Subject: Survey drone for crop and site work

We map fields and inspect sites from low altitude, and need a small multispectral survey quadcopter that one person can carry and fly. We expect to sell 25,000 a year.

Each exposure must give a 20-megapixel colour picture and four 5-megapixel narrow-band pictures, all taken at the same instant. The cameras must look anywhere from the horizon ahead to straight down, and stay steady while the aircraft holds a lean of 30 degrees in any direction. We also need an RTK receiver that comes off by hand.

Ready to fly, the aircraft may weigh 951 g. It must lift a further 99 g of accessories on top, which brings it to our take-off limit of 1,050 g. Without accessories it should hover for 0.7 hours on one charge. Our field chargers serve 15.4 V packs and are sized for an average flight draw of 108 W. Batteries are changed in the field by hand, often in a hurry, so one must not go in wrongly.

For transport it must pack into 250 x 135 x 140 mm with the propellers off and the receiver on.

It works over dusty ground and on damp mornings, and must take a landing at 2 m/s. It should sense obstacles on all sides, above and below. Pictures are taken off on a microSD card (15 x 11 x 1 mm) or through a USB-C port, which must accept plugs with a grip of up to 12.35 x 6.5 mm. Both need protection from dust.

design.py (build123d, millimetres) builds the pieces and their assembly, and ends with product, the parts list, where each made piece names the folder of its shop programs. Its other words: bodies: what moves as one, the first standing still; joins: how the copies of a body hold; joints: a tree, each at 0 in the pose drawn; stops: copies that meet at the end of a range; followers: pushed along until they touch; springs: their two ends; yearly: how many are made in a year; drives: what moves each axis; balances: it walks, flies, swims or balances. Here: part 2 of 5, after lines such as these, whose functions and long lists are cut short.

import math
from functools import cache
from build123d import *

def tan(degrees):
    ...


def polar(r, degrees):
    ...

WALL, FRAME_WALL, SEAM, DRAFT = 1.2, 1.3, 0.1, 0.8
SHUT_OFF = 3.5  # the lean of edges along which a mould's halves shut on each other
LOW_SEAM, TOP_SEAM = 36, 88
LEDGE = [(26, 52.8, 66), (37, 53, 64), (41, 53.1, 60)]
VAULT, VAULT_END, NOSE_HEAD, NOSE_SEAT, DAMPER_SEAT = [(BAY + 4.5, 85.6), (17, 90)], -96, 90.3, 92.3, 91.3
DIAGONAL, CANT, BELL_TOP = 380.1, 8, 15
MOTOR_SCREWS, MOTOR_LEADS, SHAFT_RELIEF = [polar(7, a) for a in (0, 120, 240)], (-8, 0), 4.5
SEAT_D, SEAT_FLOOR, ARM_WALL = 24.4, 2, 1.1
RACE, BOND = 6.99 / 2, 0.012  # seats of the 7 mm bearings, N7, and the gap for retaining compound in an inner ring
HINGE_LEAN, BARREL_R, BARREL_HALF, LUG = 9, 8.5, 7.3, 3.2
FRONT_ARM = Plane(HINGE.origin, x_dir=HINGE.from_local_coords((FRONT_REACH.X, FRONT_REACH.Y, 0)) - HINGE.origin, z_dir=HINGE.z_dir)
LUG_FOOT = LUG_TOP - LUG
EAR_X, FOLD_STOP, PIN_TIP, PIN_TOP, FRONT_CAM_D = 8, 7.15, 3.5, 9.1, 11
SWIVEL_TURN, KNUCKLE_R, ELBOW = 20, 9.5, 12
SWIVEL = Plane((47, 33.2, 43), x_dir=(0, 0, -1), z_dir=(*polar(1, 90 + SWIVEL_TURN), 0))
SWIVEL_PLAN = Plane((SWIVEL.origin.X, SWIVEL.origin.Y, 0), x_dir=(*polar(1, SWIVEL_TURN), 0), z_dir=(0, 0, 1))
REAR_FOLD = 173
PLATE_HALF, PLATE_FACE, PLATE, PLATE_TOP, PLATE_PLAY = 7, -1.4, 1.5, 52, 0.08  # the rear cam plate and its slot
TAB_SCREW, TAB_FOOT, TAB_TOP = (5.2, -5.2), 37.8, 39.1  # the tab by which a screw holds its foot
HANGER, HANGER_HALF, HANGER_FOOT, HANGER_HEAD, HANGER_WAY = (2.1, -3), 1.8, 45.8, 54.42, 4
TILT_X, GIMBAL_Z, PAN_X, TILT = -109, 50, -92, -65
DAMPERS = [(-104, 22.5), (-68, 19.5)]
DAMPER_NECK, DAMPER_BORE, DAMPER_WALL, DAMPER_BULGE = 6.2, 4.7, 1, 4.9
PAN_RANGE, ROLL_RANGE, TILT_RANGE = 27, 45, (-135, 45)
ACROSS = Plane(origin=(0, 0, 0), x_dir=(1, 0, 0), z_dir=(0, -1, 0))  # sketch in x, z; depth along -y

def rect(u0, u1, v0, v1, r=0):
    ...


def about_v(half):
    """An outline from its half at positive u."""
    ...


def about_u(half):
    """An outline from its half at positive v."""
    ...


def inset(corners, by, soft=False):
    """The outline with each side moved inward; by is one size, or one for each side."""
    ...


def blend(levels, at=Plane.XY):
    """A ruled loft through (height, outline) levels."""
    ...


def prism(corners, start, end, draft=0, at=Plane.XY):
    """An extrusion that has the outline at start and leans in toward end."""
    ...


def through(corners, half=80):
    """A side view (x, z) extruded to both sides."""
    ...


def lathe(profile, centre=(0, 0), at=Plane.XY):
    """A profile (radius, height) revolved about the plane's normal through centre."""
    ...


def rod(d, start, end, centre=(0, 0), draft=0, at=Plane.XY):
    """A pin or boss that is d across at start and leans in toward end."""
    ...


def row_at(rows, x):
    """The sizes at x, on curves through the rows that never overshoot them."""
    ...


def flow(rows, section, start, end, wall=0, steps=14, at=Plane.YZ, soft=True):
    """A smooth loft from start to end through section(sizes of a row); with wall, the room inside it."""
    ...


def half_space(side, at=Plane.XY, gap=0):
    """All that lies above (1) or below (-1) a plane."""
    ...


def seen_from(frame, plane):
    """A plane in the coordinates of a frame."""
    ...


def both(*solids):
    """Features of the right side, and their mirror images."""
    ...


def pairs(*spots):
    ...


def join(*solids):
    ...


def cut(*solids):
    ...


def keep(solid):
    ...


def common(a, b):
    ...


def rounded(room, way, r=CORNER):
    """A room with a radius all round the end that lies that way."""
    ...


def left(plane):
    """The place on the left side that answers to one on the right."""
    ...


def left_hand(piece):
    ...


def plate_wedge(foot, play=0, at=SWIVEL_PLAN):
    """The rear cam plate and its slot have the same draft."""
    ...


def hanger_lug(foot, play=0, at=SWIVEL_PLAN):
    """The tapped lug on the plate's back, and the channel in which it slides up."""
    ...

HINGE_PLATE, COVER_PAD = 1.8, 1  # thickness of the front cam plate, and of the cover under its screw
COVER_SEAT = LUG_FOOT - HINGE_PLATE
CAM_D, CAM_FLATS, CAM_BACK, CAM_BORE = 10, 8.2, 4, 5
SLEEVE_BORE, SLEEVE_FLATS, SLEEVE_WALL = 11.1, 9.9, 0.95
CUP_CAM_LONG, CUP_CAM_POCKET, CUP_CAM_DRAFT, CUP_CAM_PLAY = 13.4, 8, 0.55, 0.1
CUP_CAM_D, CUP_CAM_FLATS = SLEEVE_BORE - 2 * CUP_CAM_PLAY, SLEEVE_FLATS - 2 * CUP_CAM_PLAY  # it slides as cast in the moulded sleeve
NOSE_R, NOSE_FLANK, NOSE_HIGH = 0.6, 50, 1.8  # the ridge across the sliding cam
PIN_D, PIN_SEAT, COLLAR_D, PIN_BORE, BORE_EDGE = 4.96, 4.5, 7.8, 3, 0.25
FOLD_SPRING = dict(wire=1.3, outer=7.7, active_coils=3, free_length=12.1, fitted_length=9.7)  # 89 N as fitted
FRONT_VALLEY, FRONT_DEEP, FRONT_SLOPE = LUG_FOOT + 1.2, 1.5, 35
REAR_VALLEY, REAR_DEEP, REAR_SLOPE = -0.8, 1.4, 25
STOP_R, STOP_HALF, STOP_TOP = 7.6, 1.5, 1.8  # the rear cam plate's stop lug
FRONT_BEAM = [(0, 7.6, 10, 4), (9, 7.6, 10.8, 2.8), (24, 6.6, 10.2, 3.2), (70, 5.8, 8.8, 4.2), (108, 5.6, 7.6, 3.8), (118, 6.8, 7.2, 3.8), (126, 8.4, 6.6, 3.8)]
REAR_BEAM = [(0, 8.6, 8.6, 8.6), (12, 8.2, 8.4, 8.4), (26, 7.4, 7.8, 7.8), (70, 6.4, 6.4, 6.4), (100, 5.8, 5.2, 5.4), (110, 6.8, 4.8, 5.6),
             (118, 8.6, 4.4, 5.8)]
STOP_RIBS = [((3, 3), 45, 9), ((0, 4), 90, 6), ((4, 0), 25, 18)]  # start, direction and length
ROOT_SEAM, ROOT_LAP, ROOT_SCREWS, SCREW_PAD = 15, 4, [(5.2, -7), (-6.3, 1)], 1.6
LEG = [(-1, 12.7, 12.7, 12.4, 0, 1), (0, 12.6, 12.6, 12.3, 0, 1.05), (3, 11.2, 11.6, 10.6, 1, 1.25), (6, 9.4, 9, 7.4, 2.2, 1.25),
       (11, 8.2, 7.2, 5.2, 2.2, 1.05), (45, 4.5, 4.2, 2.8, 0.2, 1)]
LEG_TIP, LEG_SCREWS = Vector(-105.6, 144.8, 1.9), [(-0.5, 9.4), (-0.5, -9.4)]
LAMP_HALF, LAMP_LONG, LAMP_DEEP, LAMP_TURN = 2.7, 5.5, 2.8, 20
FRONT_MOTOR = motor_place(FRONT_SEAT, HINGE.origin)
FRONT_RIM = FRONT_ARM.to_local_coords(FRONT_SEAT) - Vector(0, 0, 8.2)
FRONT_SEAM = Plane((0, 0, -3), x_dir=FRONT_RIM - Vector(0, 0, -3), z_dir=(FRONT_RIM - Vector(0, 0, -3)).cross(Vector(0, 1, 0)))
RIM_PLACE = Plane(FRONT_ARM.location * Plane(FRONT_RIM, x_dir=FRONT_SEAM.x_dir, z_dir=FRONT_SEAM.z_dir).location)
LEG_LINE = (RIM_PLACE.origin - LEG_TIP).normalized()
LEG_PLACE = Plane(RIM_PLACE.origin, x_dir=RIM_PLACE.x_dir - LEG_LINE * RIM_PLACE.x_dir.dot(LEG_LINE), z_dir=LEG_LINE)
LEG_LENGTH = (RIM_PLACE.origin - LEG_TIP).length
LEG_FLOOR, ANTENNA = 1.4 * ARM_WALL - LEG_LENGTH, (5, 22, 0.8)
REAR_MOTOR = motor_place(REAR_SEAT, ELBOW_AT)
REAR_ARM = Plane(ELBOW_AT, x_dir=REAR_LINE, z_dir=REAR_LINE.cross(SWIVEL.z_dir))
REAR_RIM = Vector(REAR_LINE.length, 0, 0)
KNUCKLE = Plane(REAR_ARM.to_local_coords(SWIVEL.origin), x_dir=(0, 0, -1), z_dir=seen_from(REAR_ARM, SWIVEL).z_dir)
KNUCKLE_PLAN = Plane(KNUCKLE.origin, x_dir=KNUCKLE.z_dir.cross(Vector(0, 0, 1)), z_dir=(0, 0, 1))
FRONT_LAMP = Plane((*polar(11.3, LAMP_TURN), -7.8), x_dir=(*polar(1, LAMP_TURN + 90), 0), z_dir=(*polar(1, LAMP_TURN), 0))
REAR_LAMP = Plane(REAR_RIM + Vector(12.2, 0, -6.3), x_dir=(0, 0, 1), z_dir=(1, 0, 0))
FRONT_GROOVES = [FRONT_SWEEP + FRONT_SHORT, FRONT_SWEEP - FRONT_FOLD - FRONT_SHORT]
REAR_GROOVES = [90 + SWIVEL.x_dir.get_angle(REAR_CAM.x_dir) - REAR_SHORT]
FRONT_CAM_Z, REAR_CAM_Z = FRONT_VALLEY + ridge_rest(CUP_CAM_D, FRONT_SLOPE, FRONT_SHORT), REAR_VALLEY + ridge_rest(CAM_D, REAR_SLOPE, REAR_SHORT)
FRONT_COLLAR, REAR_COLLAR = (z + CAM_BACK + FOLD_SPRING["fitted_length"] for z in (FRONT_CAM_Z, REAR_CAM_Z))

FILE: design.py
def keyed(d, flats, start, end, draft=0, at=Plane.XY):
    """A round with two flats, which lie square to y."""
    return common(rod(d, start, end, draft=draft, at=at), prism(rect(-d, d, -flats / 2, flats / 2), start, end, draft, at))


def fixed_cam(d, foot, valley, deep, slope, grooves):
    """A round boss with a V-groove across it at each angle."""
    vee = about_v([(0, valley), (d, valley + d * tan(slope))])
    ways = [Plane(origin=(0, 0, 0), x_dir=(*polar(1, turn + 90), 0), z_dir=(*polar(1, turn), 0)) for turn in grooves]
    return rod(d, foot, valley + deep) - [prism(vee, -d, d, at=way) for way in ways]


def cam_ridge():
    """What is left of a sliding cam's blank, whose ridge lies along x."""
    point = NOSE_R * (1 - math.hypot(1, tan(NOSE_FLANK)))
    return prism(about_v([(0, point, NOSE_R), ((NOSE_HIGH - point) / tan(NOSE_FLANK), NOSE_HIGH), (CAM_D, NOSE_HIGH), (CAM_D, 2 * CAM_D)]),
                 -CAM_D, CAM_D, at=Plane.YZ)


def sliding_cam_casting():
    with BuildPart() as cam:
        with BuildSketch():
            Circle(CAM_D / 2)
            Rectangle(CAM_D, CAM_FLATS, mode=Mode.INTERSECT)
        extrude(amount=CAM_BACK)
        keep(cam_ridge())
    return cam.part


def make_sliding_cam():
    with BuildPart() as cam:
        join(sliding_cam_casting())
        Hole(CAM_BORE / 2)
    return cam.part


def front_sliding_cam_casting():
    """Its outside has the draft of the arm's sleeve, so the play is the same all along."""
    with BuildPart() as cam:
        join(keyed(CUP_CAM_D, CUP_CAM_FLATS, 0, CUP_CAM_LONG, CUP_CAM_DRAFT))
        keep(cam_ridge())
    return cam.part


def make_front_sliding_cam():
    with BuildPart() as cam:
        join(front_sliding_cam_casting())
        cut(rod(CUP_CAM_POCKET, CAM_BACK, CUP_CAM_LONG + 1))
        Hole(CAM_BORE / 2)
    return cam.part


def front_cam_casting():
    """About the hinge's own axis; the two ears lie along x."""
    with BuildPart() as plate:
        with BuildSketch(Plane.XY.offset(COVER_SEAT)):
            Circle(FRONT_CAM_D / 2 + 0.3)
            SlotCenterToCenter(2 * EAR_X, 4.4)
        extrude(amount=HINGE_PLATE)
        join(fixed_cam(FRONT_CAM_D, LUG_FOOT, FRONT_VALLEY, FRONT_DEEP, FRONT_SLOPE, FRONT_GROOVES))
    return plate.part


def make_front_cam_plate_right():
    with BuildPart() as plate:
        join(front_cam_casting())
        cut(rod(PIN_SEAT, COVER_SEAT, 0), *(rod(1.8, COVER_SEAT, LUG_FOOT, (x, 0)) for x in (EAR_X, -EAR_X)))
    return plate.part


def make_front_cam_plate_left():
    return left_hand(make_front_cam_plate_right())


PLATE_PLAN = seen_from(SWIVEL, SWIVEL_PLAN)


def rear_cam_casting():
    """About the swivel's axis; x points down. One groove serves both ends of the half turn, and the lug below stops the folded arm."""
    with BuildPart() as plate:
        join(plate_wedge(LOW_SEAM, at=PLATE_PLAN), hanger_lug(HANGER_FOOT, at=PLATE_PLAN))
        join(prism(rect(3.2, 7, -7.2, PLATE_FACE - 1, 0.5), TAB_FOOT, TAB_TOP, at=PLATE_PLAN))
        join(fixed_cam(CAM_D, PLATE_FACE, REAR_VALLEY, REAR_DEEP, REAR_SLOPE, REAR_GROOVES))
        join(common(prism(rect(4.5, 8, -STOP_HALF, STOP_HALF), PLATE_FACE, STOP_TOP), rod(14, -5, 5) - rod(CAM_D + 0.3, REAR_VALLEY + REAR_DEEP, 5)))
    return plate.part


def make_rear_cam_plate_right():
    with BuildPart() as plate:
        join(rear_cam_casting())
        Hole(PIN_SEAT / 2)
        cut(rod(2.2, TAB_FOOT, TAB_TOP, TAB_SCREW, at=PLATE_PLAN))
        cut(lathe([(0, PLATE_TOP), (1, PLATE_TOP), (1, PLATE_TOP - 4.2), (0.8, PLATE_TOP - 4.2), (0.8, PLATE_TOP - 5), (0, PLATE_TOP - 5.45)], HANGER, PLATE_PLAN))
    return plate.part


def make_rear_cam_plate_left():
    return left_hand(make_rear_cam_plate_right())


def front_pin_profile():
    collar, seat, tip, top = FRONT_COLLAR, PIN_SEAT / 2 + 0.015, PIN_TIP / 2 - 0.02, PIN_TOP
    step = FRONT_VALLEY + FRONT_DEEP
    return [(0, COVER_SEAT), (seat - 0.3, COVER_SEAT), (seat, COVER_SEAT + 0.3), (seat, step), (PIN_D / 2, step), (PIN_D / 2, collar), (COLLAR_D / 2, collar),
            (COLLAR_D / 2, BARREL_HALF - 1.4),
            (tip, BARREL_HALF - 1.4), (tip, top - 0.3), (tip - 0.3, top), (0, top)]


def rear_pin_profile():
    foot, seat, step, c = PLATE_FACE - PLATE, PIN_SEAT / 2 + 0.015, REAR_VALLEY + round(PIN_D / 2 * tan(REAR_SLOPE), 2), REAR_COLLAR
    r = PIN_BORE / 2
    return [(r + BORE_EDGE, foot), (seat - 0.3, foot), (seat, foot + 0.3), (seat, step), (PIN_D / 2, step), (PIN_D / 2, c), (COLLAR_D / 2, c),
            (COLLAR_D / 2, c + 0.9), (PIN_D / 2, c + 0.9),
            (PIN_D / 2, c + 2.5), (3.5, c + 2.5), (3.5, c + 3.2), (r + BORE_EDGE, c + 3.2), (r, c + 3.2 - BORE_EDGE), (r, foot + BORE_EDGE)]


def turned(profile):
    with BuildPart() as part:
        with BuildSketch(Plane.XZ):
            with BuildLine():
                Polyline(*profile, close=True)
            make_face()
        revolve(axis=Axis.Z)
    return part.part


def make_front_pin():
    return turned(front_pin_profile())


def make_rear_pin():
    return turned(rear_pin_profile())


def coil(wire, outer, fitted_length, **_):
    return turned(rect_profile(outer / 2 - wire, outer / 2, 0, fitted_length))


def rect_profile(r0, r1, z0, z1):
    return [(r0, z0), (r1, z0), (r1, z1), (r0, z1)]


def make_fold_spring():
    return coil(**FOLD_SPRING)


def beam(rows, side, wall, at):
    """The upper (1) or lower (-1) half of an arm, run on 3 past its seam."""
    def section(half, high, deep):
        h = high if side > 0 else deep
        return about_v([(half + 0.2, -3 * side), (half - 0.25, side * h * 0.55, 0.2 * h), (half * 0.62, side * h, 0.26 * half)])
    return flow(rows, section, rows[0][0], rows[-1][0], wall, 16, Plane(at.origin, x_dir=at.y_dir, z_dir=at.x_dir))


def seat_body(motor, wall):
    """The cup under a motor, along z of its arm; its top is square to the motor's shaft."""
    o = motor.origin
    return common(rod(SEAT_D - 2 * wall - 0.2, o.Z + 4, o.Z - 13, (o.X, o.Y), -2.2), half_space(-1, motor, wall * SEAT_FLOOR / ARM_WALL))


def seat_drillings():
    return [*((spot, 2.2) for spot in MOTOR_SCREWS), (MOTOR_LEADS, 3.6), ((0, 0), SHAFT_RELIEF)]


def barrel(side, wall):
    """The root of a front arm. Its square corner is the stop."""
    r = BARREL_R
    plan = inset([(-r, -r, r - 0.1), (r + 2, -r, r - 0.1), (r + 2, r + 0.2, 2.5), (-r, r + 0.2, r - 0.1)], wall - 0.05)
    return prism(plan, -3 - 3 * side, side * (BARREL_HALF - wall), 1)


@cache
def front_arm_body(side, wall=0):
    parts = [beam(FRONT_BEAM, side, wall, FRONT_SEAM), barrel(side, wall)]
    if side > 0:
        parts.append(seat_body(seen_from(FRONT_ARM, FRONT_MOTOR), wall))
    return parts[0].fuse(*parts[1:])


def wire_port():
    """The opening in the barrel faces the flank's window through the whole fold; the wires' slack slides back into the hull"""
    plan, foot, top = [(10.8, -4.9), (5.4, -4.9), (3.5, -6.35), (-3, -6.35), (-6.5, -3.8), (-10.8, -6.1), (-5, -10.8), (10.8, -10.8)], -6, 3
    return blend([(foot, inset(plan, [(foot - top) * tan(lean) for lean in [1] * 4 + [SHUT_OFF] * 4])), (top, plan)])


def wire_notch():
    """The lower edge of that opening, in the underside's rim."""
    return prism([(4, -6.1), (-3, -6.2), (-6.5, -3.6), (-11, -6), (-5, -11), (4, -11)], 0, -3.9, 1)


def cam_socket():
    return rounded(keyed(SLEEVE_BORE, SLEEVE_FLATS, FRONT_CAM_Z, BARREL_HALF - 1.2, CUP_CAM_DRAFT), (0, 0, 1), 0.5)


def cam_sleeve(gap=0, top=BARREL_HALF - 0.5):
    grow = 2 * (SLEEVE_WALL + gap)
    return keyed(SLEEVE_BORE + grow, SLEEVE_FLATS + grow, -BARREL_HALF, top, -CUP_CAM_DRAFT)


def stop_ribs(side):
    """They carry the stop's force from the barrel's front wall to the cam's sleeve."""
    ways = [(Plane((x, y, -3), x_dir=(*polar(1, turn), 0), z_dir=(0, 0, 1)), long) for (x, y), turn, long in STOP_RIBS]
    return [common(prism(rect(0, long, -0.6, 0.6), -2 * side, 14 * side, -0.5, way), front_arm_body(side, 0.5)) for way, long in ways]


def front_arm_rooms():
    """The cells between the barrel's wall, the sleeve and the ribs, then the beam's hollow and the seat's."""
    ribs, foot = stop_ribs(1), -4.6
    cells = common(barrel(1, ARM_WALL), half_space(1, gap=foot)) - [cam_sleeve(), *ribs]
    cells = [cell.fillet(0.3, [edge for edge in cell.edges() if edge.center().Z > foot + 0.1]) for cell in cells.solids()]
    return [*cells, beam(FRONT_BEAM, 1, ARM_WALL, FRONT_SEAM) - [rod(2 * (BARREL_R - ARM_WALL) - 0.4, -9, 9), *ribs],
            rounded(seat_body(seen_from(FRONT_ARM, FRONT_MOTOR), ARM_WALL), (0, 0, 1))]


def leg_screw_places():
    return [Plane(RIM_PLACE.from_local_coords(spot), x_dir=LEG_PLACE.x_dir, z_dir=LEG_LINE) for spot in LEG_SCREWS]


@cache
def front_arm_moulding():
    with BuildPart() as arm:
        join(front_arm_body(1))
        cut(*front_arm_rooms())
        motor = seen_from(FRONT_ARM, FRONT_MOTOR)
        for place in leg_screw_places():
            foot = FRONT_ARM.to_local_coords(place.from_local_coords((0, 0, 1.5)))
            span = sorted((foot.Y - math.copysign(2.1, foot.Y), math.copysign(17, foot.Y)))
            join(common(prism(rect(foot.X - 2.1, foot.X + 2.1, *span, 1.8), foot.Z - 5, foot.Z + 12, -DRAFT), seat_body(motor, 0.5)))
        keep(half_space(1, FRONT_SEAM))
        join(cam_sleeve())
        cut(cam_socket(), wire_port(), rod(SEAT_D + 0.4, 0, 4, draft=-30, at=motor))
    return arm.part


def make_front_arm_right():
    with BuildPart() as arm:
        join(front_arm_moulding())
        motor = seen_from(FRONT_ARM, FRONT_MOTOR)
        cut(*(rod(d, 1, -SEAT_FLOOR - 0.5, spot, at=motor) for spot, d in seat_drillings()), rod(PIN_TIP, 5, 9))
        cut(*(lathe([(0, -1), (0.65, -1), (0.65, 4), (0, 4.4)], at=seen_from(FRONT_ARM, place)) for place in leg_screw_places()))
    return arm.part


def rim_relief():
    """Where the leg takes the place of the arm's underside."""
    return prism(rect(-12.1, 20, -20, 20), 3, -8, -1, Plane(FRONT_RIM, x_dir=(1, 0, 0), z_dir=(0, 0, 1)))


def make_front_belly_right():
    """The underside of the right front arm, welded on along the seam."""
    with BuildPart() as cover:
        join(front_arm_body(-1))
        cut(front_arm_body(-1, ARM_WALL))
        join(*(rib - cam_sleeve(0.1) for rib in stop_ribs(-1)))
        keep(half_space(-1, FRONT_SEAM))
        cut(cam_sleeve(0.05, -5.5), rim_relief(), wire_notch())
    return cover.part


@cache
def leg_body(wall=0):
    rim = seen_from(LEG_PLACE, RIM_PLACE)
    down = Plane(rim.origin, x_dir=rim.x_dir, z_dir=-rim.z_dir)
    line = down.to_local_coords((0, 0, -1))
    rows = [(depth, line.X / line.Z * depth + out, line.Y / line.Z * depth, a - wall * lean, b - wall * lean, r - wall * lean)
            for depth, a, b, r, out, lean in LEG]
    body = flow(rows, lambda x, y, a, b, r: rect(x - a, x + a, y - b, y + b, r), LEG[0][0] + 0.3 * (not wall), LEG[-1][0], 0, 22, down, soft=False)
    return common(body, half_space(1, gap=wall * 1.4 - LEG_LENGTH))


def lamp_window(at):
    return prism(rect(-LAMP_HALF, LAMP_HALF, -LAMP_LONG, LAMP_LONG, 2.2), -3.6, 5, -DRAFT, at)


def leg_wells():
    return [rod(3.4, -SCREW_PAD, -14, draft=-1, at=seen_from(LEG_PLACE, place)) for place in leg_screw_places()]


def leg_holes():
    return [rod(1.8, -2, 2, at=seen_from(LEG_PLACE, place)) for place in leg_screw_places()]


def make_leg_right():
    with BuildPart() as leg:
        join(leg_body(), prism(rect(-LAMP_HALF - 1.2, LAMP_HALF + 1.2, -LAMP_LONG - 1.4, LAMP_LONG - 1, 3.2), -3, 0.3, 6, FRONT_LAMP))
        cut(leg_body(ARM_WALL))
        join(*(common(rod(5.4, 2, -12, draft=-1, at=seen_from(LEG_PLACE, place)), leg_body(0.5)) for place in leg_screw_places()))
        keep(half_space(-1, seen_from(LEG_PLACE, RIM_PLACE)))
        # two ribs on the floor hold the antenna between them
        join(*(common(prism(rect(x, x + 1, -5, 5), LEG_FLOOR - 0.5, LEG_FLOOR + 3, 0.5), leg_body(0.5)) for x in (-1.01, ANTENNA[2] + 0.01)))
        cut(*leg_wells(), *leg_holes(), lamp_window(FRONT_LAMP))
    return leg.part


def knuckle(wall):
    """The root of a rear arm: a barrel about the pin, closed by a dome."""
    r = KNUCKLE_R - wall
    return lathe([(0, 0.2 + wall), (r, 0.2 + wall), (r, ELBOW + r - 0.2, r - 1.5), (0, ELBOW + r - 0.2)], at=KNUCKLE)


def stub(wall):
    """The bottom of a rear motor's seat, and the stub that the aircraft stands on."""
    at = Plane(REAR_RIM, x_dir=(1, 0, 0), z_dir=(0, 0, 1))
    bowl = lathe([(0, 2), (12.6 - wall, 2), (12.2 - wall, wall - 6.6, 4.5 - wall), (0, wall - 6.6)], at=at)
    foot = blend([(1, inset(rect(0.5, 12.4, -8.2, 8.2, 3.6), wall)), (-12, inset(rect(4, 11.6, -7.6, 6, 2.6), wall)),
                  (wall - 13.8, inset(rect(5, 10.8, -6.8, 4.8, 2.2), wall * 0.8))], at)
    return [bowl, foot]


@cache
def rear_arm_body(side, wall=0):
    ends = [seat_body(seen_from(REAR_ARM, REAR_MOTOR), wall)] if side > 0 else stub(wall)
    return beam(REAR_BEAM, side, wall, Plane.XY).fuse(knuckle(wall), *ends)


def knuckle_ribs(side):
    """The seat of the sliding cam, and the rib that runs in the pin's neck."""
    c = REAR_COLLAR
    return [common(prism(rect(-9.2, 9.2, start, end), 0, side * 9.2, -DRAFT, KNUCKLE_PLAN), rear_arm_body(side, 0.5))
            for start, end in ((0.4, 5), (c + 1, c + 2.4))]


def knuckle_room():
    """What the cartridge takes of the knuckle."""
    across = Plane(KNUCKLE.origin, x_dir=KNUCKLE.y_dir, z_dir=KNUCKLE.z_dir)
    return [keyed(CAM_D + 0.16, CAM_FLATS + 0.16, -1, 6, at=across), rod(CAM_D + 0.3, -1, 1.4, at=KNUCKLE),
            rod(PIN_D + 0.08, REAR_COLLAR, REAR_COLLAR + 3, at=KNUCKLE)]


def stop_arc():
    """The recess in the knuckle's end, from the lug's place with the arm open to its place with the arm folded."""
    lug = seen_from(REAR_ARM, SWIVEL)
    folded = Plane(lug.location * Rot(0, 0, -REAR_FOLD))
    sides = prism(rect(-1, 9, -9, STOP_HALF + 0.03), -1, STOP_TOP + 0.2,
                  at=lug), prism(rect(-1, 9, -STOP_HALF - 0.03, 9), -1, STOP_TOP + 0.2, at=folded), prism(rect(-9, 9, -9, 0), -1, STOP_TOP + 0.2, at=KNUCKLE)
    return common(rod(2 * STOP_R, -1, STOP_TOP + 0.2, at=KNUCKLE), sides[0].fuse(*sides[1:]))


def heel():
    """It stops the open arm under the frame's ledge, 11 from the pin, and passes thrust and landings to the hull on 20 mm2"""
    (y0, z0, _), (y1, z1, _) = LEDGE[1:]
    under = seen_from(REAR_ARM, Plane((0, y0, z0 - 0.02), x_dir=(1, 0, 0), z_dir=(0, z0 - z1, y1 - y0)))
    return common(blend([(0, rect(4.8, 12, 0.2, 3.4)), (14, rect(4.8, 11.7, 0.2, 3.2))], KNUCKLE_PLAN), half_space(-1, under))


def root_groove():
    """It carries the root's seam on over the top."""
    return prism(rect(-12, 12, -1, 12), ROOT_SEAM - 0.1, ROOT_SEAM + 0.3, at=Plane.YZ) - beam(REAR_BEAM, 1, 0.25, Plane.XY)


@cache
def rear_half(side):
    with BuildPart() as half:
        join(rear_arm_body(side))
        cut(rear_arm_body(side, ARM_WALL))
        join(*knuckle_ribs(side))
        join(*(common(rod(3.4 if side > 0 else 4.6, 0, side * 10, spot, -DRAFT), rear_arm_body(side, 0.5)) for spot in ROOT_SCREWS))
        if side > 0:
            join(heel())
        keep(half_space(side))
        cut(*knuckle_room(), stop_arc())
    return half.part


@cache
def rear_arm_moulding():
    with BuildPart() as arm:
        join(rear_half(1))
        cut(*(rod(1.35, -0.5, 4.2, spot, DRAFT) for spot in ROOT_SCREWS), root_groove())
        # the horn beside the motor
        x = REAR_RIM.X - SEAT_D / 2 - 0.6
        join(blend([(4.2, rect(x - 9, x, -2.6, 2.6, 0.6)), (7.6, rect(x - 1.8, x - 0.3, -1.6, 1.6, 0.5))]))
        # ribs whose ends reach into the underside and locate it
        for x in (55, 95):
            inner = row_at(REAR_BEAM, x)[0] - ARM_WALL
            join(*both(common(prism(rect(x - 0.5, x + 0.5, inner - 1.2, 9), 0, 9, -DRAFT), rear_arm_body(1, 0.5)),
                       prism(rect(x - 0.5, x + 0.5, inner - 1.2, inner - 0.15), 0, -1.2)))
    return arm.part


def make_rear_arm_right():
    with BuildPart() as arm:
        join(rear_arm_moulding())
        cut(*(rod(d, 1, -SEAT_FLOOR - 0.5, spot, at=seen_from(REAR_ARM, REAR_MOTOR)) for spot, d in seat_drillings()))
    return arm.part


def root_zone(gap=0):
    return through([(-30, 20), (ROOT_SEAM + gap + 0.5, 20), (ROOT_SEAM + gap - 0.5, -20), (-30, -20)])


def rear_belly_zone():
    return through([(200, 20), (ROOT_SEAM - 0.3, 20), (ROOT_SEAM + 0.6, -20), (200, -20)])


def root_wells():
    return [rod(3.3, -SCREW_PAD, -12, spot, -0.8) for spot in ROOT_SCREWS]


def root_lap(start, end, wall):
    """For the underside's tongue, which is welded into the root cover: the arm is a closed tube up to the knuckle"""
    return common(beam(REAR_BEAM, -1, wall, Plane.XY), prism(rect(-12, 12, -12, 0), start, end, at=Plane.YZ))


def make_root_cover_right():
    with BuildPart() as cover:
        join(rear_half(-1))
        keep(root_zone())
        cut(*root_wells(), *(rod(1.8, 1, -3, spot) for spot in ROOT_SCREWS))
    return cover.part


def make_rear_belly_right():
    """The underside of the right rear arm with its stub, welded on along the seam."""
    with BuildPart() as cover:
        join(rear_half(-1))
        keep(rear_belly_zone())
        join(root_lap(ROOT_SEAM + 0.8, ROOT_SEAM + 3, 0.6) - beam(REAR_BEAM, -1, 2 * ARM_WALL - 0.2, Plane.XY))
        join(root_lap(ROOT_SEAM - ROOT_LAP, ROOT_SEAM + 2, ARM_WALL + 0.03) - beam(REAR_BEAM, -1, 2 * ARM_WALL, Plane.XY))
        cut(lamp_window(REAR_LAMP))
    return cover.part


def make_front_arm_left():
    return left_hand(make_front_arm_right())


def make_front_belly_left():
    return left_hand(make_front_belly_right())


def make_leg_left():
    return left_hand(make_leg_right())


def make_rear_arm_left():
    return left_hand(make_rear_arm_right())


def make_root_cover_left():
    return left_hand(make_root_cover_right())


def make_rear_belly_left():
    return left_hand(make_rear_belly_right())


def make_lamp_lens():
    """Its face is at z = 0.6, its open back at the lamp board."""
    with BuildPart() as lens:
        with BuildSketch(Plane.XY.offset(0.6 - LAMP_DEEP)):
            RectangleRounded(2 * LAMP_HALF, 2 * LAMP_LONG, 2.2)
        extrude(amount=LAMP_DEEP)
        fillet(lens.edges().group_by(Axis.Z)[-1], 0.5)
        with BuildSketch(Plane.XY.offset(0.6 - LAMP_DEEP)):
            RectangleRounded(2 * LAMP_HALF - 2.2, 2 * LAMP_LONG - 2.2, 1.1)
        extrude(amount=LAMP_DEEP - 1.2, mode=Mode.SUBTRACT)
    return lens.part


# ---------------------------------------------------------------- rotors: z = 0 is the motor's seat

MOTOR_D, FLANGE, TUBE_D, STATOR_Z, STATOR_D, STATOR_HIGH = 24, 2.4, 9, 3.8, 20, 8
ROTOR_BEARINGS, SHAFT_D, SHAFT_TOP, PILOT_D = (1.4, 8.6), 3, 23.6, 2.94
CLIP_WAYS, CLIP_WAY = (60, -60), 6.6  # two slots under the base let the clip in from the side, and a hook to draw it
CAN_FOOT, CAN_TOP, CAN_BORE, BELL_ROOF = 2.9, 12.8, 22.8, 13.3
# The bell's hub and the shaft's tip, 7 above it, hold the propeller square; the spring's end coil grips the spigot between them
BELL_HUB, BELL_END, BELL_HUB_D, HUB_BORE = 17, 17.6, 5.32, 5.4
BELL_WINDOWS, MOUNT_SCREWS = [polar(7.2, 30 + 60 * k) for k in range(6)], [(9.3, 0), (-9.3, 0)]
MOUNT_TOP, MOUNT_LIP, MOUNT_EAR, STEM_D = 18.5, 17.3, 1.4, 8.4  # the bayonet
# Reach and half width of its lugs: one hand's are too wide for the other's mount, the other's too long
LUGS = {"clockwise": (5.5, 2.2), "anticlockwise": (6.3, 1.4)}
PIP = 0.5  # the hub is pushed down by this much to pass it

HUB_FOOT, HUB_TOP, CAP_FOOT, CAP_TOP, PIVOT_R, POST_D, RIVET_SEAT = 19.4, 22, 24.7, 26.1, 9, 4, 20.6
PROP_SPRING = dict(wire=0.5, outer=5, active_coils=3, free_length=7.5, fitted_length=4.5)
PROP_D, BLADE_ROOT, BLADE_SWING = 239, 2.5, 127
BLADE_Z = (HUB_TOP + CAP_FOOT) / 2
# from the pivot: leading edge, trailing edge, angle (135 mm of pitch), thickness, camber, thickness of the trailing edge
BLADE = [(1.5, -3.6, 3.6, 0, 2.3, 0, 1.6), (6, -3.8, 3.8, 0, 2.3, 0, 1.6), (16, -7, 8, 22, 2.1, 0.5, 0.6), (30, -11, 13, 25, 1.9, 1.1, 0.3),
         (45, -11.5, 14, 21.5, 1.65, 1.2, 0.3), (70, -9, 11.5, 15, 1.35, 0.9, 0.3), (95, -5, 9.5, 11.5, 1.15, 0.5, 0.3), (105, 0, 9, 10.5, 1.05, 0.2, 0.3),
         (PROP_D / 2 - PIVOT_R, 5.5, 9, 10, 1, 0, 0.3)]
# The section keeps the mould's least wall up to a shoulder, and runs out to its trailing edge over the last millimetre only
BLADE_SHOULDER, BLADE_RUN_OUT = 0.94, 1


def motor_base_profile():
    low, high = ROTOR_BEARINGS
    return [(3.8, 0), (MOTOR_D / 2, 0), (MOTOR_D / 2, FLANGE - 0.5), (MOTOR_D / 2 - 0.5, FLANGE), (5, FLANGE), (5, STATOR_Z), (TUBE_D / 2, STATOR_Z),
            (TUBE_D / 2, high + 2.7), (TUBE_D / 2 - 0.3, high + 3),
            (3.8, high + 3), (RACE, high + 2.7), (RACE, high), (3, high), (3, low + 3), (RACE, low + 3), (RACE, 0.3)]


def make_motor_base():
    with BuildPart() as base:
        add(turned(motor_base_profile()))
        with Locations(Plane.XY.offset(FLANGE)):
            with Locations(*MOTOR_SCREWS):
                Hole(1, FLANGE)
            with Locations(MOTOR_LEADS):
                Hole(1.8, FLANGE)
        with BuildSketch():
            for turn in CLIP_WAYS:
                Rectangle(MOTOR_D, CLIP_WAY, rotation=turn, align=(Align.MIN, Align.CENTER))
        extrude(amount=ROTOR_BEARINGS[0], mode=Mode.SUBTRACT)
    return base.part


BELL_RINGS, RING_WIDE, RING_DEEP = (13.2, 14.1), 0.5, 0.3


def bell_profile(rings=BELL_RINGS):
    r, spigot = MOTOR_D / 2, PROP_SPRING["outer"] / 2 - PROP_SPRING["wire"] + 0.03
    grooves = [p for z in rings for p in ((r, z), (r - RING_DEEP, z), (r - RING_DEEP, z + RING_WIDE), (r, z + RING_WIDE))]
    return [(SHAFT_D / 2, BELL_ROOF), (10.5, BELL_ROOF), (10.5, CAN_TOP - 1), (CAN_BORE / 2 - 0.02, CAN_TOP - 1), (CAN_BORE / 2 - 0.02, CAN_TOP), (r, CAN_TOP),
            *grooves, (r, BELL_TOP - 0.2), (r - 0.2, BELL_TOP),
            (BELL_HUB_D / 2, BELL_TOP), (BELL_HUB_D / 2, BELL_HUB), (spigot, BELL_HUB), (spigot, BELL_END), (SHAFT_D / 2, BELL_END)]


def make_bell():
    with BuildPart() as bell:
        add(turned(bell_profile()))
        with Locations(Plane.XY.offset(BELL_TOP)):
            with Locations(*BELL_WINDOWS):
                Hole(2.5, BELL_TOP - BELL_ROOF)
            with Locations(*MOUNT_SCREWS):
                Hole(0.8, BELL_TOP - BELL_ROOF)
    return bell.part


def can_profile():
    return rect_profile(CAN_BORE / 2, MOTOR_D / 2, CAN_FOOT, CAN_TOP)


def make_rotor_can():
    return turned(can_profile())


CLIP_GROOVE, CLIP_WIDE, CLIP_SHOULDER = 2.3, 0.6, 1.2  # DIN 6799 2.3
SHIM = 0.2  # between the clip and the inner ring, so that the clip clears the outer one
CLIP_Z = ROTOR_BEARINGS[0] - SHIM - CLIP_WIDE - 0.02


def rotor_shaft_profile(groove=True):
    """The journal slides through both inner rings and is bonded in them under a weight, so no press force passes the balls."""
    r, seat, collar = SHAFT_D / 2 - BOND, SHAFT_D / 2 + 0.015, ROTOR_BEARINGS[1] + 3
    notch = [(r, CLIP_Z - 0.03), (CLIP_GROOVE / 2, CLIP_Z - 0.03), (CLIP_GROOVE / 2, CLIP_Z + 0.62), (r, CLIP_Z + 0.62)] * groove
    foot, pilot = CLIP_Z - 0.03 - CLIP_SHOULDER, PILOT_D / 2
    return [(0, foot), (r - 0.2, foot), (r, foot + 0.2), *notch, (r, collar), (2.1, collar), (2.1, BELL_ROOF), (seat, BELL_ROOF), (seat, BELL_END),
            (pilot, BELL_END + 0.3), (pilot, SHAFT_TOP - 0.3), (pilot - 0.3, SHAFT_TOP), (0, SHAFT_TOP)]


def make_rotor_shaft():
    return turned(rotor_shaft_profile())


def wound_stator(bore, outer, high, ends, slots=12):
    """A lamination stack with a coil on each tooth; its underside is at z = 0."""
    yoke, shoe = bore / 2 + 0.8, outer / 2 - 0.6
    with BuildPart() as stator:
        with BuildSketch():
            Circle(outer / 2)
            Circle(shoe, mode=Mode.SUBTRACT)
            with PolarLocations(shoe, slots, 180 / slots):
                Rectangle(3, 1, mode=Mode.SUBTRACT)
            Circle(yoke)
            with PolarLocations((yoke + shoe) / 2, slots):
                Rectangle(shoe - yoke + 0.6, 1.1)
            Circle(bore / 2, mode=Mode.SUBTRACT)
        extrude(amount=high)
        with BuildSketch(Plane.XY.offset(-ends)):
            with PolarLocations((yoke + shoe) / 2, slots):
                Trapezoid(shoe * 4.8 / slots, shoe - yoke - 0.5, 79, rotation=90)
        extrude(amount=high + 2 * ends)
    return stator.part


def make_rotor_stator():
    return wound_stator(TUBE_D + 0.04, STATOR_D, STATOR_HIGH, 1)


def magnet_ring(bore, outer, high, poles=14):
    with BuildPart() as ring:
        with BuildSketch():
            Circle(outer / 2)
            Circle(bore / 2, mode=Mode.SUBTRACT)
            with PolarLocations(bore / 2, poles):
                Rectangle(1.2, 0.8, mode=Mode.SUBTRACT)
        extrude(amount=high)
    return ring.part


def make_rotor_magnets():
    return magnet_ring(STATOR_D + 0.5, CAN_BORE - 0.04, STATOR_HIGH)


def bayonet_mount(reach, half):
    """The hub goes in along x and turns a quarter to the left; its lugs then lie between a stop and a pip."""
    with BuildPart() as mount:
        with BuildSketch(Plane.XY.offset(BELL_TOP)):
            Circle(8)
        extrude(amount=MOUNT_TOP - BELL_TOP, taper=4)
        with BuildSketch(Plane.XY.offset(BELL_TOP)):
            SlotCenterToCenter(2 * MOUNT_SCREWS[0][0], 4.4)
        extrude(amount=MOUNT_EAR)
        race = common(rod(2 * reach + 0.5, BELL_TOP - 1, MOUNT_LIP), prism(rect(-half - 0.05, 9, 0, 9), BELL_TOP - 1, MOUNT_LIP))
        pip = [(0.05, MOUNT_LIP + 1), (0.05, MOUNT_LIP - PIP), (0.6, MOUNT_LIP - PIP), (1.7, MOUNT_LIP), (1.7, MOUNT_LIP + 1)]
        race -= through([(half + x, z) for x, z in pip], 9)
        cut(race, race.rotate(Axis.Z, 180), *(rod(1.8, BELL_TOP, BELL_TOP + MOUNT_EAR, spot) for spot in MOUNT_SCREWS),
            *(rod(3.5, BELL_TOP + MOUNT_EAR, MOUNT_TOP + 1, spot, -2) for spot in MOUNT_SCREWS))
        cut(rod(STEM_D + 0.3, BELL_TOP - 1, MOUNT_TOP + 1, draft=0.8),
            prism(rect(-reach - 0.3, reach + 0.3, -half - 0.25, half + 0.25), BELL_TOP - 1, MOUNT_TOP + 1, 0.8))
    return mount.part


def make_mount_clockwise():
    return bayonet_mount(*LUGS["clockwise"])


def make_mount_anticlockwise():
    return left_hand(bayonet_mount(*LUGS["anticlockwise"]))


LUG_FOOT_Z = MOUNT_LIP - 1.3


def bayonet_hub(reach, half):
    with BuildPart() as hub:
        with BuildSketch(Plane.XY.offset(HUB_FOOT)):
            SlotCenterToCenter(2 * PIVOT_R, STEM_D + 0.1)
        extrude(amount=HUB_TOP - HUB_FOOT)
        with BuildSketch(Plane.XY.offset(HUB_TOP)):
            Circle(3.4)
            with Locations((PIVOT_R, 0), (-PIVOT_R, 0)):
                Circle(POST_D / 2)
        extrude(amount=CAP_FOOT - HUB_TOP)
        join(rod(STEM_D, LUG_FOOT_Z, HUB_FOOT), common(rod(2 * reach, LUG_FOOT_Z, MOUNT_LIP), prism(rect(-half, half, -9, 9), 0, MOUNT_LIP)))
        cut(prism(rect(-half, half, -9, 9), HUB_FOOT, HUB_TOP) - rod(STEM_D, 0, CAP_FOOT))
        cut(rod(HUB_BORE, LUG_FOOT_Z, BELL_HUB + PROP_SPRING["fitted_length"], draft=0.6), rod(SHAFT_D, HUB_FOOT, CAP_FOOT))
        cut(*(lathe([(0, 18), (1.9, 18), (1.9, RIVET_SEAT), (1.03, RIVET_SEAT), (1.08, CAP_FOOT), (0, CAP_FOOT)], (x, 0)) for x in (PIVOT_R, -PIVOT_R)))
    return hub.part


def make_hub_clockwise():
    return bayonet_hub(*LUGS["clockwise"])


def make_hub_anticlockwise():
    return bayonet_hub(*LUGS["anticlockwise"])


def make_hub_cap():
    with BuildPart() as cap:
        with BuildSketch(Plane.XY.offset(CAP_FOOT)):
            SlotCenterToCenter(2 * PIVOT_R, STEM_D + 0.1)
        extrude(amount=CAP_TOP - CAP_FOOT)
        fillet(cap.edges().group_by(Axis.Z)[-1], 0.6)
        with Locations((PIVOT_R, 0, CAP_TOP), (-PIVOT_R, 0, CAP_TOP)):
            Hole(1.05)
        with Locations((0, 0, CAP_TOP)):
            Hole(2.2, 0.3)
    return cap.part


def make_prop_spring():
    return coil(**PROP_SPRING)


def blade_sections():
    """For each station: five points that draw the camber line from the nose to the shoulder, then the trailing edge; each with its half thickness."""
    first, last = BLADE[0][0], BLADE[-1][0]
    for k in range(29):
        x = first + (last - first) * k / 28
        lead, trail, angle, thick, camber, edge = row_at(BLADE, x)
        chord = trail - lead
        run_out = min(BLADE_RUN_OUT, chord / 4)
        poles = [(lead, 0, 0), (lead, 0, 0.65), (lead + min(1.1, chord / 5), 0.3 * camber, 0.6 * thick), (lead + 0.45 * chord, 2.4 * camber, 0.6 * thick),
                 (trail - run_out, 3 * camber * run_out / chord, max(BLADE_SHOULDER, edge + 0.2) / 2), (trail, 0, edge / 2)]
        yield [(Vector(x, y, up - y * tan(angle)), Vector(0, 0, half)) for y, up, half in poles]


def make_blade_clockwise():
    """About its pivot; it points along x. The section has a round nose and a thin trailing edge."""
    wires = []
    for section in blade_sections():
        upper, lower = ([point + half * side for point, half in section] for side in (1, -1))
        tail = Wire.make_polygon([*upper[-2:], *lower[:-3:-1]], close=False)
        wires.append(Wire([Edge.make_bezier(*upper[:-1]), *tail.edges(), Edge.make_bezier(*lower[-2::-1])]))
    with BuildPart() as blade:
        join(Solid.make_loft(wires))
        Cylinder(4.7, BLADE_ROOT)
        Hole(POST_D / 2 + 0.1)
    return blade.part


def make_blade_anticlockwise():
    return left_hand(make_blade_clockwise())


# ---------------------------------------------------------------- gimbal

# The three motors are alike: z = 0 is the back of the base
DRIVE_LONG, DRIVE_BASE, DRIVE_CUP, DRIVE_FLANGE, DRIVE_TUBE = 10.5, 20, 20.6, 2.2, 10.4
DRIVE_BEARINGS, DRIVE_SHAFT, DRIVE_BORE, DRIVE_STATOR_Z, DRIVE_STATOR = (-0.5, 6), 4, 2.6, 4.7, 17
DRIVE_RACE, DRIVE_RACE_WIDE, DRIVE_LAND = 8.99 / 2, 2.5, 4  # seats of the 618/4 bearings, N7, and the land between them
DRIVE_SCREWS, DRIVE_LEADS = [polar(7, a) for a in (60, 180, 300)], (7, 0)
CUP_FOOT, CUP_ROOF, CUP_BORE, CUP_SEAT = 2.6, 8.3, 19.2, 17.5
PAD = 2  # metal under the heads of the gimbal's screws
BASE_SPIGOT, CUP_SPIGOT, SPIGOT, SPIGOT_PLAY = 10.5, 6, 0.8, 0.04  # each motor is centred in the two pieces that it joins
BASE_FLAT = 9.5  # clocks a base, and the idler, in the head
IDLER_END, STOP_PIN, STOP_PIN_R, STOP_WAY, STOP_WAY_DEEP = DRIVE_LONG - 1, 2, 6.8, 2.5, 1.9  # a pin in the yoke runs in an arc in the idler's face
STOP_SEAT = STOP_PIN - 0.02  # reamed under size, so that the ISO 2338 m6 dowel is a press fit

PAN_FOOT, YOKE_BAR, YOKE_HUB, YOKE_IN, YOKE_OUT, YOKE_END_R = 83.9, -78, -74, 30.5, 35.3, 9.2
PAN_FACE, YOKE_MILLED = PAN_FOOT + 3.4, TILT_X + 11
CARRIER_Z = PAN_FACE + DRIVE_LONG
ROLL_BACK = YOKE_HUB + DRIVE_LONG
PAN_MOTOR = Plane((PAN_X, 0, CARRIER_Z), x_dir=(1, 0, 0), z_dir=(0, 0, -1))
ROLL_MOTOR = Plane((ROLL_BACK, 0, GIMBAL_Z), x_dir=(0, 0, 1), z_dir=(-1, 0, 0))
ROLL_CUP = Plane(ROLL_MOTOR.origin, x_dir=(0, -1, 0), z_dir=(-1, 0, 0))
TILT_MOTOR = Plane((TILT_X, DRIVE_LONG - YOKE_IN, GIMBAL_Z), x_dir=(1, 0, 0), z_dir=(0, -1, 0))
IDLER = left(TILT_MOTOR)
# The tilt axis passes through the head's centre of mass, which lies at this x and z of the level head
BALANCE_X, BALANCE_Z = -1.3, 3.1
TILTED = Plane(Pos(TILT_X, 0, GIMBAL_Z) * Rot(0, TILT, 0))
HEAD = Plane(TILTED.location * Pos(-BALANCE_X, 0, -BALANCE_Z))


def drive_base_profile():
    low, high = DRIVE_BEARINGS
    r, end, mouth = (BASE_SPIGOT - SPIGOT_PLAY) / 2, high + DRIVE_RACE_WIDE, DRIVE_RACE + 0.2
    return [(mouth, -SPIGOT), (r - 0.2, -SPIGOT), (r, 0.2 - SPIGOT), (r, 0), (DRIVE_BASE / 2 - 0.3, 0), (DRIVE_BASE / 2, 0.3), (DRIVE_BASE / 2, DRIVE_FLANGE),
            (DRIVE_TUBE / 2, DRIVE_FLANGE), (DRIVE_TUBE / 2, end - 0.2), (DRIVE_TUBE / 2 - 0.2, end),
            (mouth, end), (DRIVE_RACE, end - 0.2), (DRIVE_RACE, high), (DRIVE_LAND, high), (DRIVE_LAND, low + DRIVE_RACE_WIDE),
            (DRIVE_RACE, low + DRIVE_RACE_WIDE), (DRIVE_RACE, 0.2 - SPIGOT)]


def make_drive_base():
    with BuildPart() as base:
        add(turned(drive_base_profile()))
        with Locations(Plane.XY.offset(DRIVE_FLANGE)):
            with Locations(*DRIVE_SCREWS):
                Hole(0.8, DRIVE_FLANGE)
            with Locations(DRIVE_LEADS):
                Hole(1.25, DRIVE_FLANGE)
        cut(prism(rect(-12, -BASE_FLAT, -6, 6), -1, DRIVE_FLANGE + 1))
    return base.part


def drive_cup_profile():
    """It carries the magnets and nothing else."""
    return [(CUP_SEAT / 2, CUP_ROOF), (CUP_BORE / 2, CUP_ROOF), (CUP_BORE / 2, CUP_FOOT), (DRIVE_CUP / 2, CUP_FOOT), (DRIVE_CUP / 2, DRIVE_LONG - 0.4),
            (DRIVE_CUP / 2 - 0.4, DRIVE_LONG), (CUP_SEAT / 2, DRIVE_LONG)]


def make_drive_cup():
    return turned(drive_cup_profile())


SHAFT_FLANGE = DRIVE_BEARINGS[1] + DRIVE_RACE_WIDE + 0.3


def drive_shaft_profile():
    """Shaft and flange are one piece, so the load's moment passes no fit. The flange is pressed into the cup; then the journal slides
    through both inner rings, and is bonded in them under preload. On the roll axis the front bearing takes 8.8 N for each g, and is rated 225 N."""
    r, bore, seat, spigot = DRIVE_SHAFT / 2 - BOND, DRIVE_BORE / 2, CUP_SEAT / 2 + 0.015, (CUP_SPIGOT - SPIGOT_PLAY) / 2
    foot, shoulder, end = DRIVE_BEARINGS[0], DRIVE_BEARINGS[1] + DRIVE_RACE_WIDE, DRIVE_LONG + SPIGOT
    return [(bore, foot), (r - 0.2, foot), (r, foot + 0.2), (r, shoulder), (2.6, shoulder), (2.9, SHAFT_FLANGE), (seat - 0.2, SHAFT_FLANGE),
            (seat, SHAFT_FLANGE + 0.2), (seat, DRIVE_LONG), (spigot, DRIVE_LONG), (spigot, end - 0.25), (spigot - 0.25, end), (bore, end)]


def make_drive_shaft():
    with BuildPart() as shaft:
        add(turned(drive_shaft_profile()))
        with Locations(Plane.XY.offset(DRIVE_LONG)):
            with Locations(*DRIVE_SCREWS):
                Hole(0.8, DRIVE_LONG - SHAFT_FLANGE)
    return shaft.part


def make_drive_stator():
    return wound_stator(DRIVE_TUBE + 0.04, DRIVE_STATOR, 2.6, 0.4)


def make_drive_magnets():
    return magnet_ring(DRIVE_STATOR + 0.5, CUP_BORE - 0.04, 4)


IDLER_RACE, IDLER_HOLLOW, IDLER_FLAT = IDLER_END - DRIVE_RACE_WIDE, 14, DRIVE_FLANGE + 0.3


def idler_hub_profile():
    """It takes the motor's place on the right side, with one bearing at its outer end. It is steel, and balances the tilt motor about the roll axis."""
    end, hollow = IDLER_END, IDLER_HOLLOW / 2
    return [(hollow, 0), (DRIVE_BASE / 2 - 0.3, 0), (DRIVE_BASE / 2, 0.3), (DRIVE_BASE / 2, end - 0.4), (DRIVE_BASE / 2 - 0.4, end), (DRIVE_RACE + 0.2, end),
            (DRIVE_RACE, end - 0.2), (DRIVE_RACE, IDLER_RACE), (DRIVE_LAND, IDLER_RACE), (DRIVE_LAND, IDLER_RACE - 0.7), (hollow, IDLER_RACE - 0.7)]


def stop_way_ends():
    """The pin stands ahead of the axis; these are the angles on the idler between which it runs, less the play of the arc's round ends."""
    play = math.degrees((STOP_WAY - STOP_PIN) / 2 / STOP_PIN_R)
    return 180 - TILT_RANGE[1] + play, 180 - TILT_RANGE[0] - play


def make_idler_hub():
    start, end = stop_way_ends()
    with BuildPart() as hub:
        add(turned(idler_hub_profile()))
        with BuildSketch(Plane.XY.offset(IDLER_END)):
            SlotArc(Edge.make_circle(STOP_PIN_R, start_angle=start, end_angle=end), STOP_WAY)
        extrude(amount=-STOP_WAY_DEEP, mode=Mode.SUBTRACT)
        cut(prism(rect(BASE_FLAT, 12, -6, 6), -1, IDLER_FLAT))
    return hub.part


def idler_pin_profile():
    r, head = DRIVE_SHAFT / 2, DRIVE_LONG + PAD
    return [(0, IDLER_RACE - 0.3), (r - 0.3, IDLER_RACE - 0.3), (r - BOND, IDLER_RACE), (r - BOND, DRIVE_LONG), (r + 0.015, DRIVE_LONG),
            (r + 0.015, head), (3, head), (3, head + 0.8), (0, head + 0.8)]


def make_idler_pin():
    return turned(idler_pin_profile())


def pan_stops():
    """Two posts under the carrier, which the pan arm's sides meet."""
    beside = Vector(12.5, 6.75).rotate(Axis.Z, PAN_RANGE)
    return pairs((PAN_X + beside.X, beside.Y))


def make_carrier():
    """Its slot takes the gimbal's leads from behind, with their plugs on."""
    with BuildPart() as carrier:
        with BuildSketch(Plane.XY.offset(CARRIER_Z)):
            with Locations((PAN_X, 0)):
                Circle(11)
            for spot, wide in (*((spot, 8.4) for spot in pairs(*DAMPERS)), *((spot, 5) for spot in pan_stops())):
                arm = Vector(spot[0] - PAN_X, spot[1])
                with Locations((PAN_X + arm.X / 2, arm.Y / 2)):
                    SlotCenterToCenter(arm.length, wide, rotation=math.degrees(math.atan2(arm.Y, arm.X)))
            with Locations(*pairs(*DAMPERS)):
                Circle(DAMPER_NECK / 2 + 2)
                Circle(DAMPER_NECK / 2, mode=Mode.SUBTRACT)
            with Locations((PAN_X, 0)):
                Circle(BASE_SPIGOT / 2 + 0.02, mode=Mode.SUBTRACT)
                Rectangle(15, 2.6, align=(Align.MIN, Align.CENTER), mode=Mode.SUBTRACT)
        extrude(amount=PAD)
        join(*(rod(3, PAN_FOOT + 1, CARRIER_Z, spot, -DRAFT) for spot in pan_stops()))
        cut(*(rod(1.8, 1, -3, spot, at=PAN_MOTOR) for spot in DRIVE_SCREWS))
    return carrier.part


DAMPER_HIGH, DAMPER_HEAD = CARRIER_Z - DAMPER_SEAT, 1.3


def damper_hollow():
    bore, slant = DAMPER_BORE / 2, 1.3 * DAMPER_WALL
    return lathe([(0, 0.8), (2.3 - slant, 0.8), (DAMPER_BULGE - slant, DAMPER_HIGH / 2, 1.6 - DAMPER_WALL), (bore, DAMPER_HIGH - 1.3, 0.5),
                  (bore, DAMPER_HIGH + PAD + DAMPER_HEAD), (0, DAMPER_HIGH + PAD + DAMPER_HEAD)])


def make_damper():
    """A hollow ball of 40 Shore A, open at the top; z = 0 is its seat on the bay's roof. A neck at each end is pulled through its hole.
    The front pair bears most of the gimbal's weight, and the wall keeps its shape under it in a full climb."""
    top, head, foot, neck = DAMPER_HIGH, DAMPER_HIGH + PAD, -FRAME_WALL, DAMPER_NECK / 2
    with BuildPart() as damper:
        join(lathe([(0, foot - DAMPER_HEAD), (1.8, foot - DAMPER_HEAD), (2.7, foot - 0.4), (2.7, foot), (2, foot), (2, 0), (3.3, 0), (3.3, 0.6), (2.2, 0.7, 0.2),
                    (DAMPER_BULGE, top / 2, 1.6), (neck + 0.1, top - 1.1, 0.2), (neck + 0.9, top - 0.7), (neck + 0.9, top), (neck, top),
                    (neck, head), (neck + 0.7, head), (neck + 0.7, head + 0.5), (neck, head + DAMPER_HEAD), (0, head + DAMPER_HEAD)]))
        cut(damper_hollow())
    return damper.part


def head_wells(motor, start, end):
    return [rod(3.5, start, end, spot, -4, motor) for spot in DRIVE_SCREWS]


def screw_ways(motor, start, end):
    return [rod(1.8, start, end, spot, at=motor) for spot in DRIVE_SCREWS]


PAN_BACK, CAP_SEAT = ROLL_BACK + 3.6, 2 * YOKE_END_R - 1
# the pan arm's side view
PAN_SIDE = [(PAN_X + 7, PAN_FOOT + 0.1), (-77, PAN_FOOT + 0.1, 5), (ROLL_BACK + 0.1, 66, 5), (ROLL_BACK + 0.1, GIMBAL_Z + 7), (PAN_BACK - 0.1, GIMBAL_Z + 7),
            (PAN_BACK - 0.1, 68, 8), (-75, PAN_FACE - 0.1, 8), (PAN_X + 7, PAN_FACE - 0.1)]


def pan_under():
    """Under the pan arm's disc: the wells of the screws, a bevel that clears the rolled head, and the start of the cable's groove."""
    bevel = through([(PAN_X - 7.2, PAN_FOOT - 0.3), (PAN_X - 11, PAN_FOOT + 2.5), (PAN_X - 11, PAN_FOOT - 0.3)], 9)
    return [*head_wells(PAN_MOTOR, DRIVE_LONG + PAD, DRIVE_LONG + 5), rod(5, PAN_FACE + 1, PAN_FOOT - 1, (PAN_X, 0), -3), bevel,
            prism(rect(PAN_X, -77, -1.2, 1.2), PAN_FOOT + 2.1, PAN_FOOT - 6, -3)]


def pan_behind():
    """Behind the roll motor: the recess for its screws and cable, and the cable's window."""
    return [rod(CAP_SEAT, -PAD, -5, draft=-2, at=ROLL_MOTOR), rod(BASE_SPIGOT - 1, 1, -5, draft=-3, at=ROLL_MOTOR),
            prism(rect(-1.3, 1.3, GIMBAL_Z + 5, 72, 0.8), ROLL_BACK + 1.3, PAN_BACK + 1, -3, Plane.YZ),
            prism(rect(-1.25, 1.25, 65, 71.5, 0.8), -70, PAN_BACK, -2, Plane.YZ)]


def roll_stop():
    """A finger over the roll motor; the yoke's bar meets its two bevels."""
    return prism(about_v([(1.2, GIMBAL_Z + 10.8), (2.3, GIMBAL_Z + 11.9), (2.3, GIMBAL_Z + 13.8)]), ROLL_BACK + 0.5, YOKE_HUB - 2, 0.6, Plane.YZ)


@cache
def pan_arm_casting():
    with BuildPart() as arm:
        join(common(through(PAN_SIDE), prism(about_u([(PAN_X, 4.6), (PAN_BACK + 1, 6.4)]), 90, 50, 1.5)))
        join(rod(DRIVE_CUP, PAN_FACE, PAN_FOOT, (PAN_X, 0), 2), rod(DRIVE_CUP, ROLL_BACK - PAN_BACK, 0, draft=2, at=ROLL_MOTOR), roll_stop())
        cut(*pan_under(), *pan_behind())
    return arm.part


def make_pan_arm():
    with BuildPart() as arm:
        join(pan_arm_casting())
        cut(*screw_ways(PAN_MOTOR, DRIVE_LONG - 1, DRIVE_LONG + 3), *screw_ways(ROLL_MOTOR, 1, -3), rod(2.5, 1, -3, DRIVE_LEADS, at=ROLL_MOTOR))
        cut(rod(CUP_SPIGOT, PAN_FACE + 1, PAN_FOOT - 1, (PAN_X, 0)), rod(BASE_SPIGOT, 1, -3, at=ROLL_MOTOR))
    return arm.part


def cast_face(x):
    """The inner face of the yoke's right end as cast: it has draft, and stock for the mill."""
    return YOKE_IN - 0.23 - (x - TILT_X) * tan(0.7)


def outboard():
    return prism([(x, cast_face(x) + out) for x, out in ((-150, 0), (-40, 0), (-40, 60), (-150, 60))], 0, 100)


# The arms bend in a wide sweep, which passes inside the cheeks as the yoke rolls and sways on its dampers
YOKE_BEND, YOKE_SWEEP, YOKE_WINDOW = -90, 28, (-97, -84.5)
# the yoke's right half in plan: outside, then inside
YOKE_PLAN = [(YOKE_HUB, 18.6, 9), (YOKE_BEND, YOKE_OUT - 1.1, YOKE_SWEEP), (TILT_X + 4, YOKE_OUT - 0.2), (TILT_X + 4, cast_face(TILT_X + 4)),
             (YOKE_BEND - 0.3, cast_face(YOKE_BEND - 0.3), YOKE_SWEEP - 4), (YOKE_BAR, 17.2, 6)]


def yoke_front():
    """On the yoke's inner face: the wells of the roll motor's screws, and the cable's groove to the left arm."""
    groove = prism(rect(-27.5, 0, GIMBAL_Z - 1.2, GIMBAL_Z + 1.2), YOKE_BAR + 2.3, -95, -3, Plane.YZ)
    floor = prism(about_u([(YOKE_BAR + 2.3, 18.1), (-89.7, YOKE_IN + 2), (-120, YOKE_IN + 2)]), 40, 60)
    return [*head_wells(ROLL_CUP, DRIVE_LONG + PAD, DRIVE_LONG + 6), rod(4, DRIVE_LONG - 1, DRIVE_LONG + 6, draft=-3, at=ROLL_CUP), common(groove, floor)]


def yoke_recess(motor):
    return rod(CAP_SEAT, DRIVE_LONG + PAD, DRIVE_LONG + 6, draft=-1.5, at=motor)


def yoke_groove():
    """The cable's groove in the outside of the left arm, and its window to the inner one, which keeps the cable within the bend."""
    return [prism(rect(TILT_X + 6, YOKE_BEND, GIMBAL_Z - 1.2, GIMBAL_Z + 1.2, 0.8), YOKE_IN + PAD + 0.05, 37, -3, ACROSS),
            prism(rect(*YOKE_WINDOW, GIMBAL_Z - 1.1, GIMBAL_Z + 1.1, 0.8), 22, 37, -1.5, ACROSS)]


@cache
def yoke_casting():
    with BuildPart() as yoke:
        rear = lambda high: about_v([(0, GIMBAL_Z - high), (40, GIMBAL_Z - high + 1.2), (40, GIMBAL_Z + high - 1.2), (0, GIMBAL_Z + high)])
        join(common(prism(about_u(YOKE_PLAN), 40, 60), blend([(YOKE_HUB + 1, rear(7.2)), (TILT_X, rear(6.2))], Plane.YZ)))
        join(rod(DRIVE_CUP, DRIVE_LONG, DRIVE_LONG + YOKE_HUB - YOKE_BAR + 0.2, draft=2, at=ROLL_CUP))
        join(*both(common(rod(2 * YOKE_END_R + 1.7, DRIVE_LONG - 1, DRIVE_LONG + YOKE_OUT - YOKE_IN, draft=2, at=IDLER), outboard())))
        cut(*yoke_front(), yoke_recess(TILT_MOTOR), yoke_recess(IDLER), *yoke_groove(), rod(4, DRIVE_LONG - 1, DRIVE_LONG + 3, draft=-3, at=TILT_MOTOR))
    return yoke.part


def make_yoke():
    with BuildPart() as yoke:
        join(yoke_casting())
        cut(prism(rect(TILT_X - 12, YOKE_MILLED, -YOKE_IN, YOKE_IN), 30, 70))
        cut(*screw_ways(ROLL_CUP, DRIVE_LONG - 1, DRIVE_LONG + 3), *screw_ways(TILT_MOTOR, DRIVE_LONG - 1, DRIVE_LONG + 3),
            rod(DRIVE_SHAFT, DRIVE_LONG - 1, DRIVE_LONG + 3, at=IDLER), rod(STOP_SEAT, DRIVE_LONG - 1, DRIVE_LONG + 3, (-STOP_PIN_R, 0), at=IDLER))
        cut(*(rod(CUP_SPIGOT, DRIVE_LONG - 1, DRIVE_LONG + 5, at=motor) for motor in (ROLL_CUP, TILT_MOTOR)))
    return yoke.part


def make_pivot_cap():
    """Closes the recess at each end of the yoke and behind the roll motor; z = 0 lies on the rim, and three pegs centre it."""
    with BuildPart() as cap:
        with BuildSketch():
            Circle(YOKE_END_R + 0.3)
        extrude(amount=1.1)
        fillet(cap.edges().group_by(Axis.Z)[-1], 0.7)
        with Locations((0, 0, 1.1)):
            Hole(0.5, 0.25)
        with BuildSketch():
            with PolarLocations(CAP_SEAT / 2 - 0.7, 3, 25):
                Circle(0.7)
        extrude(amount=-1)
    return cap.part


# The camera head, level: x, half width and height of the widest line, half width and height of the top, half width and height of the bottom
HEAD_ROWS = [(-24, 28, 12.7, 26, 20.5, 17, -15.4), (-13.5, 29.4, 12.7, 25, 25.5, 20.2, -17), (-7, 26.2, 12.7, 23.6, 25.3, 20, -16.8),
             (0, 24.2, 12.5, 22.4, 25, 19.8, -16.6), (12, 23, 10, 19.6, 23.6, 19.2, -16),
             (18, 20.6, 8, 16.4, 20.2, 17.2, -13.6), (21, 17.4, 6.5, 13, 16.4, 14.2, -10.6)]
HEAD_FACE, HEAD_SEAM, HEAD_BACK, HEAD_WALL = -24, -13.5, 21, 1.2
BAND_Z, BAND_EYES, LENS_Z, LENS_SEAT = 12.7, [6.75 * k for k in (-3, -1, 1, 3)], -5, -16.5
HEAD_SCREW, HEAD_TAB, HEAD_SEAT, CAMERA_BOARD_X, CAMERA_SCREWS = (-16.2, 13.5), 21.3, 22.9, 15.5, [(11.5, 9), (-11.5, -5)]
# The colour camera's barrel stands in a pilot, and its two ears are screwed to posts beside its centre of mass
COLOUR_NOSE, COLOUR_BARREL, COLOUR_FRONT, COLOUR_EAR, COLOUR_EARS = 15.2, 12, LENS_SEAT + HEAD_WALL, 1.5, [(15.5, -9), (-15.5, -9)]
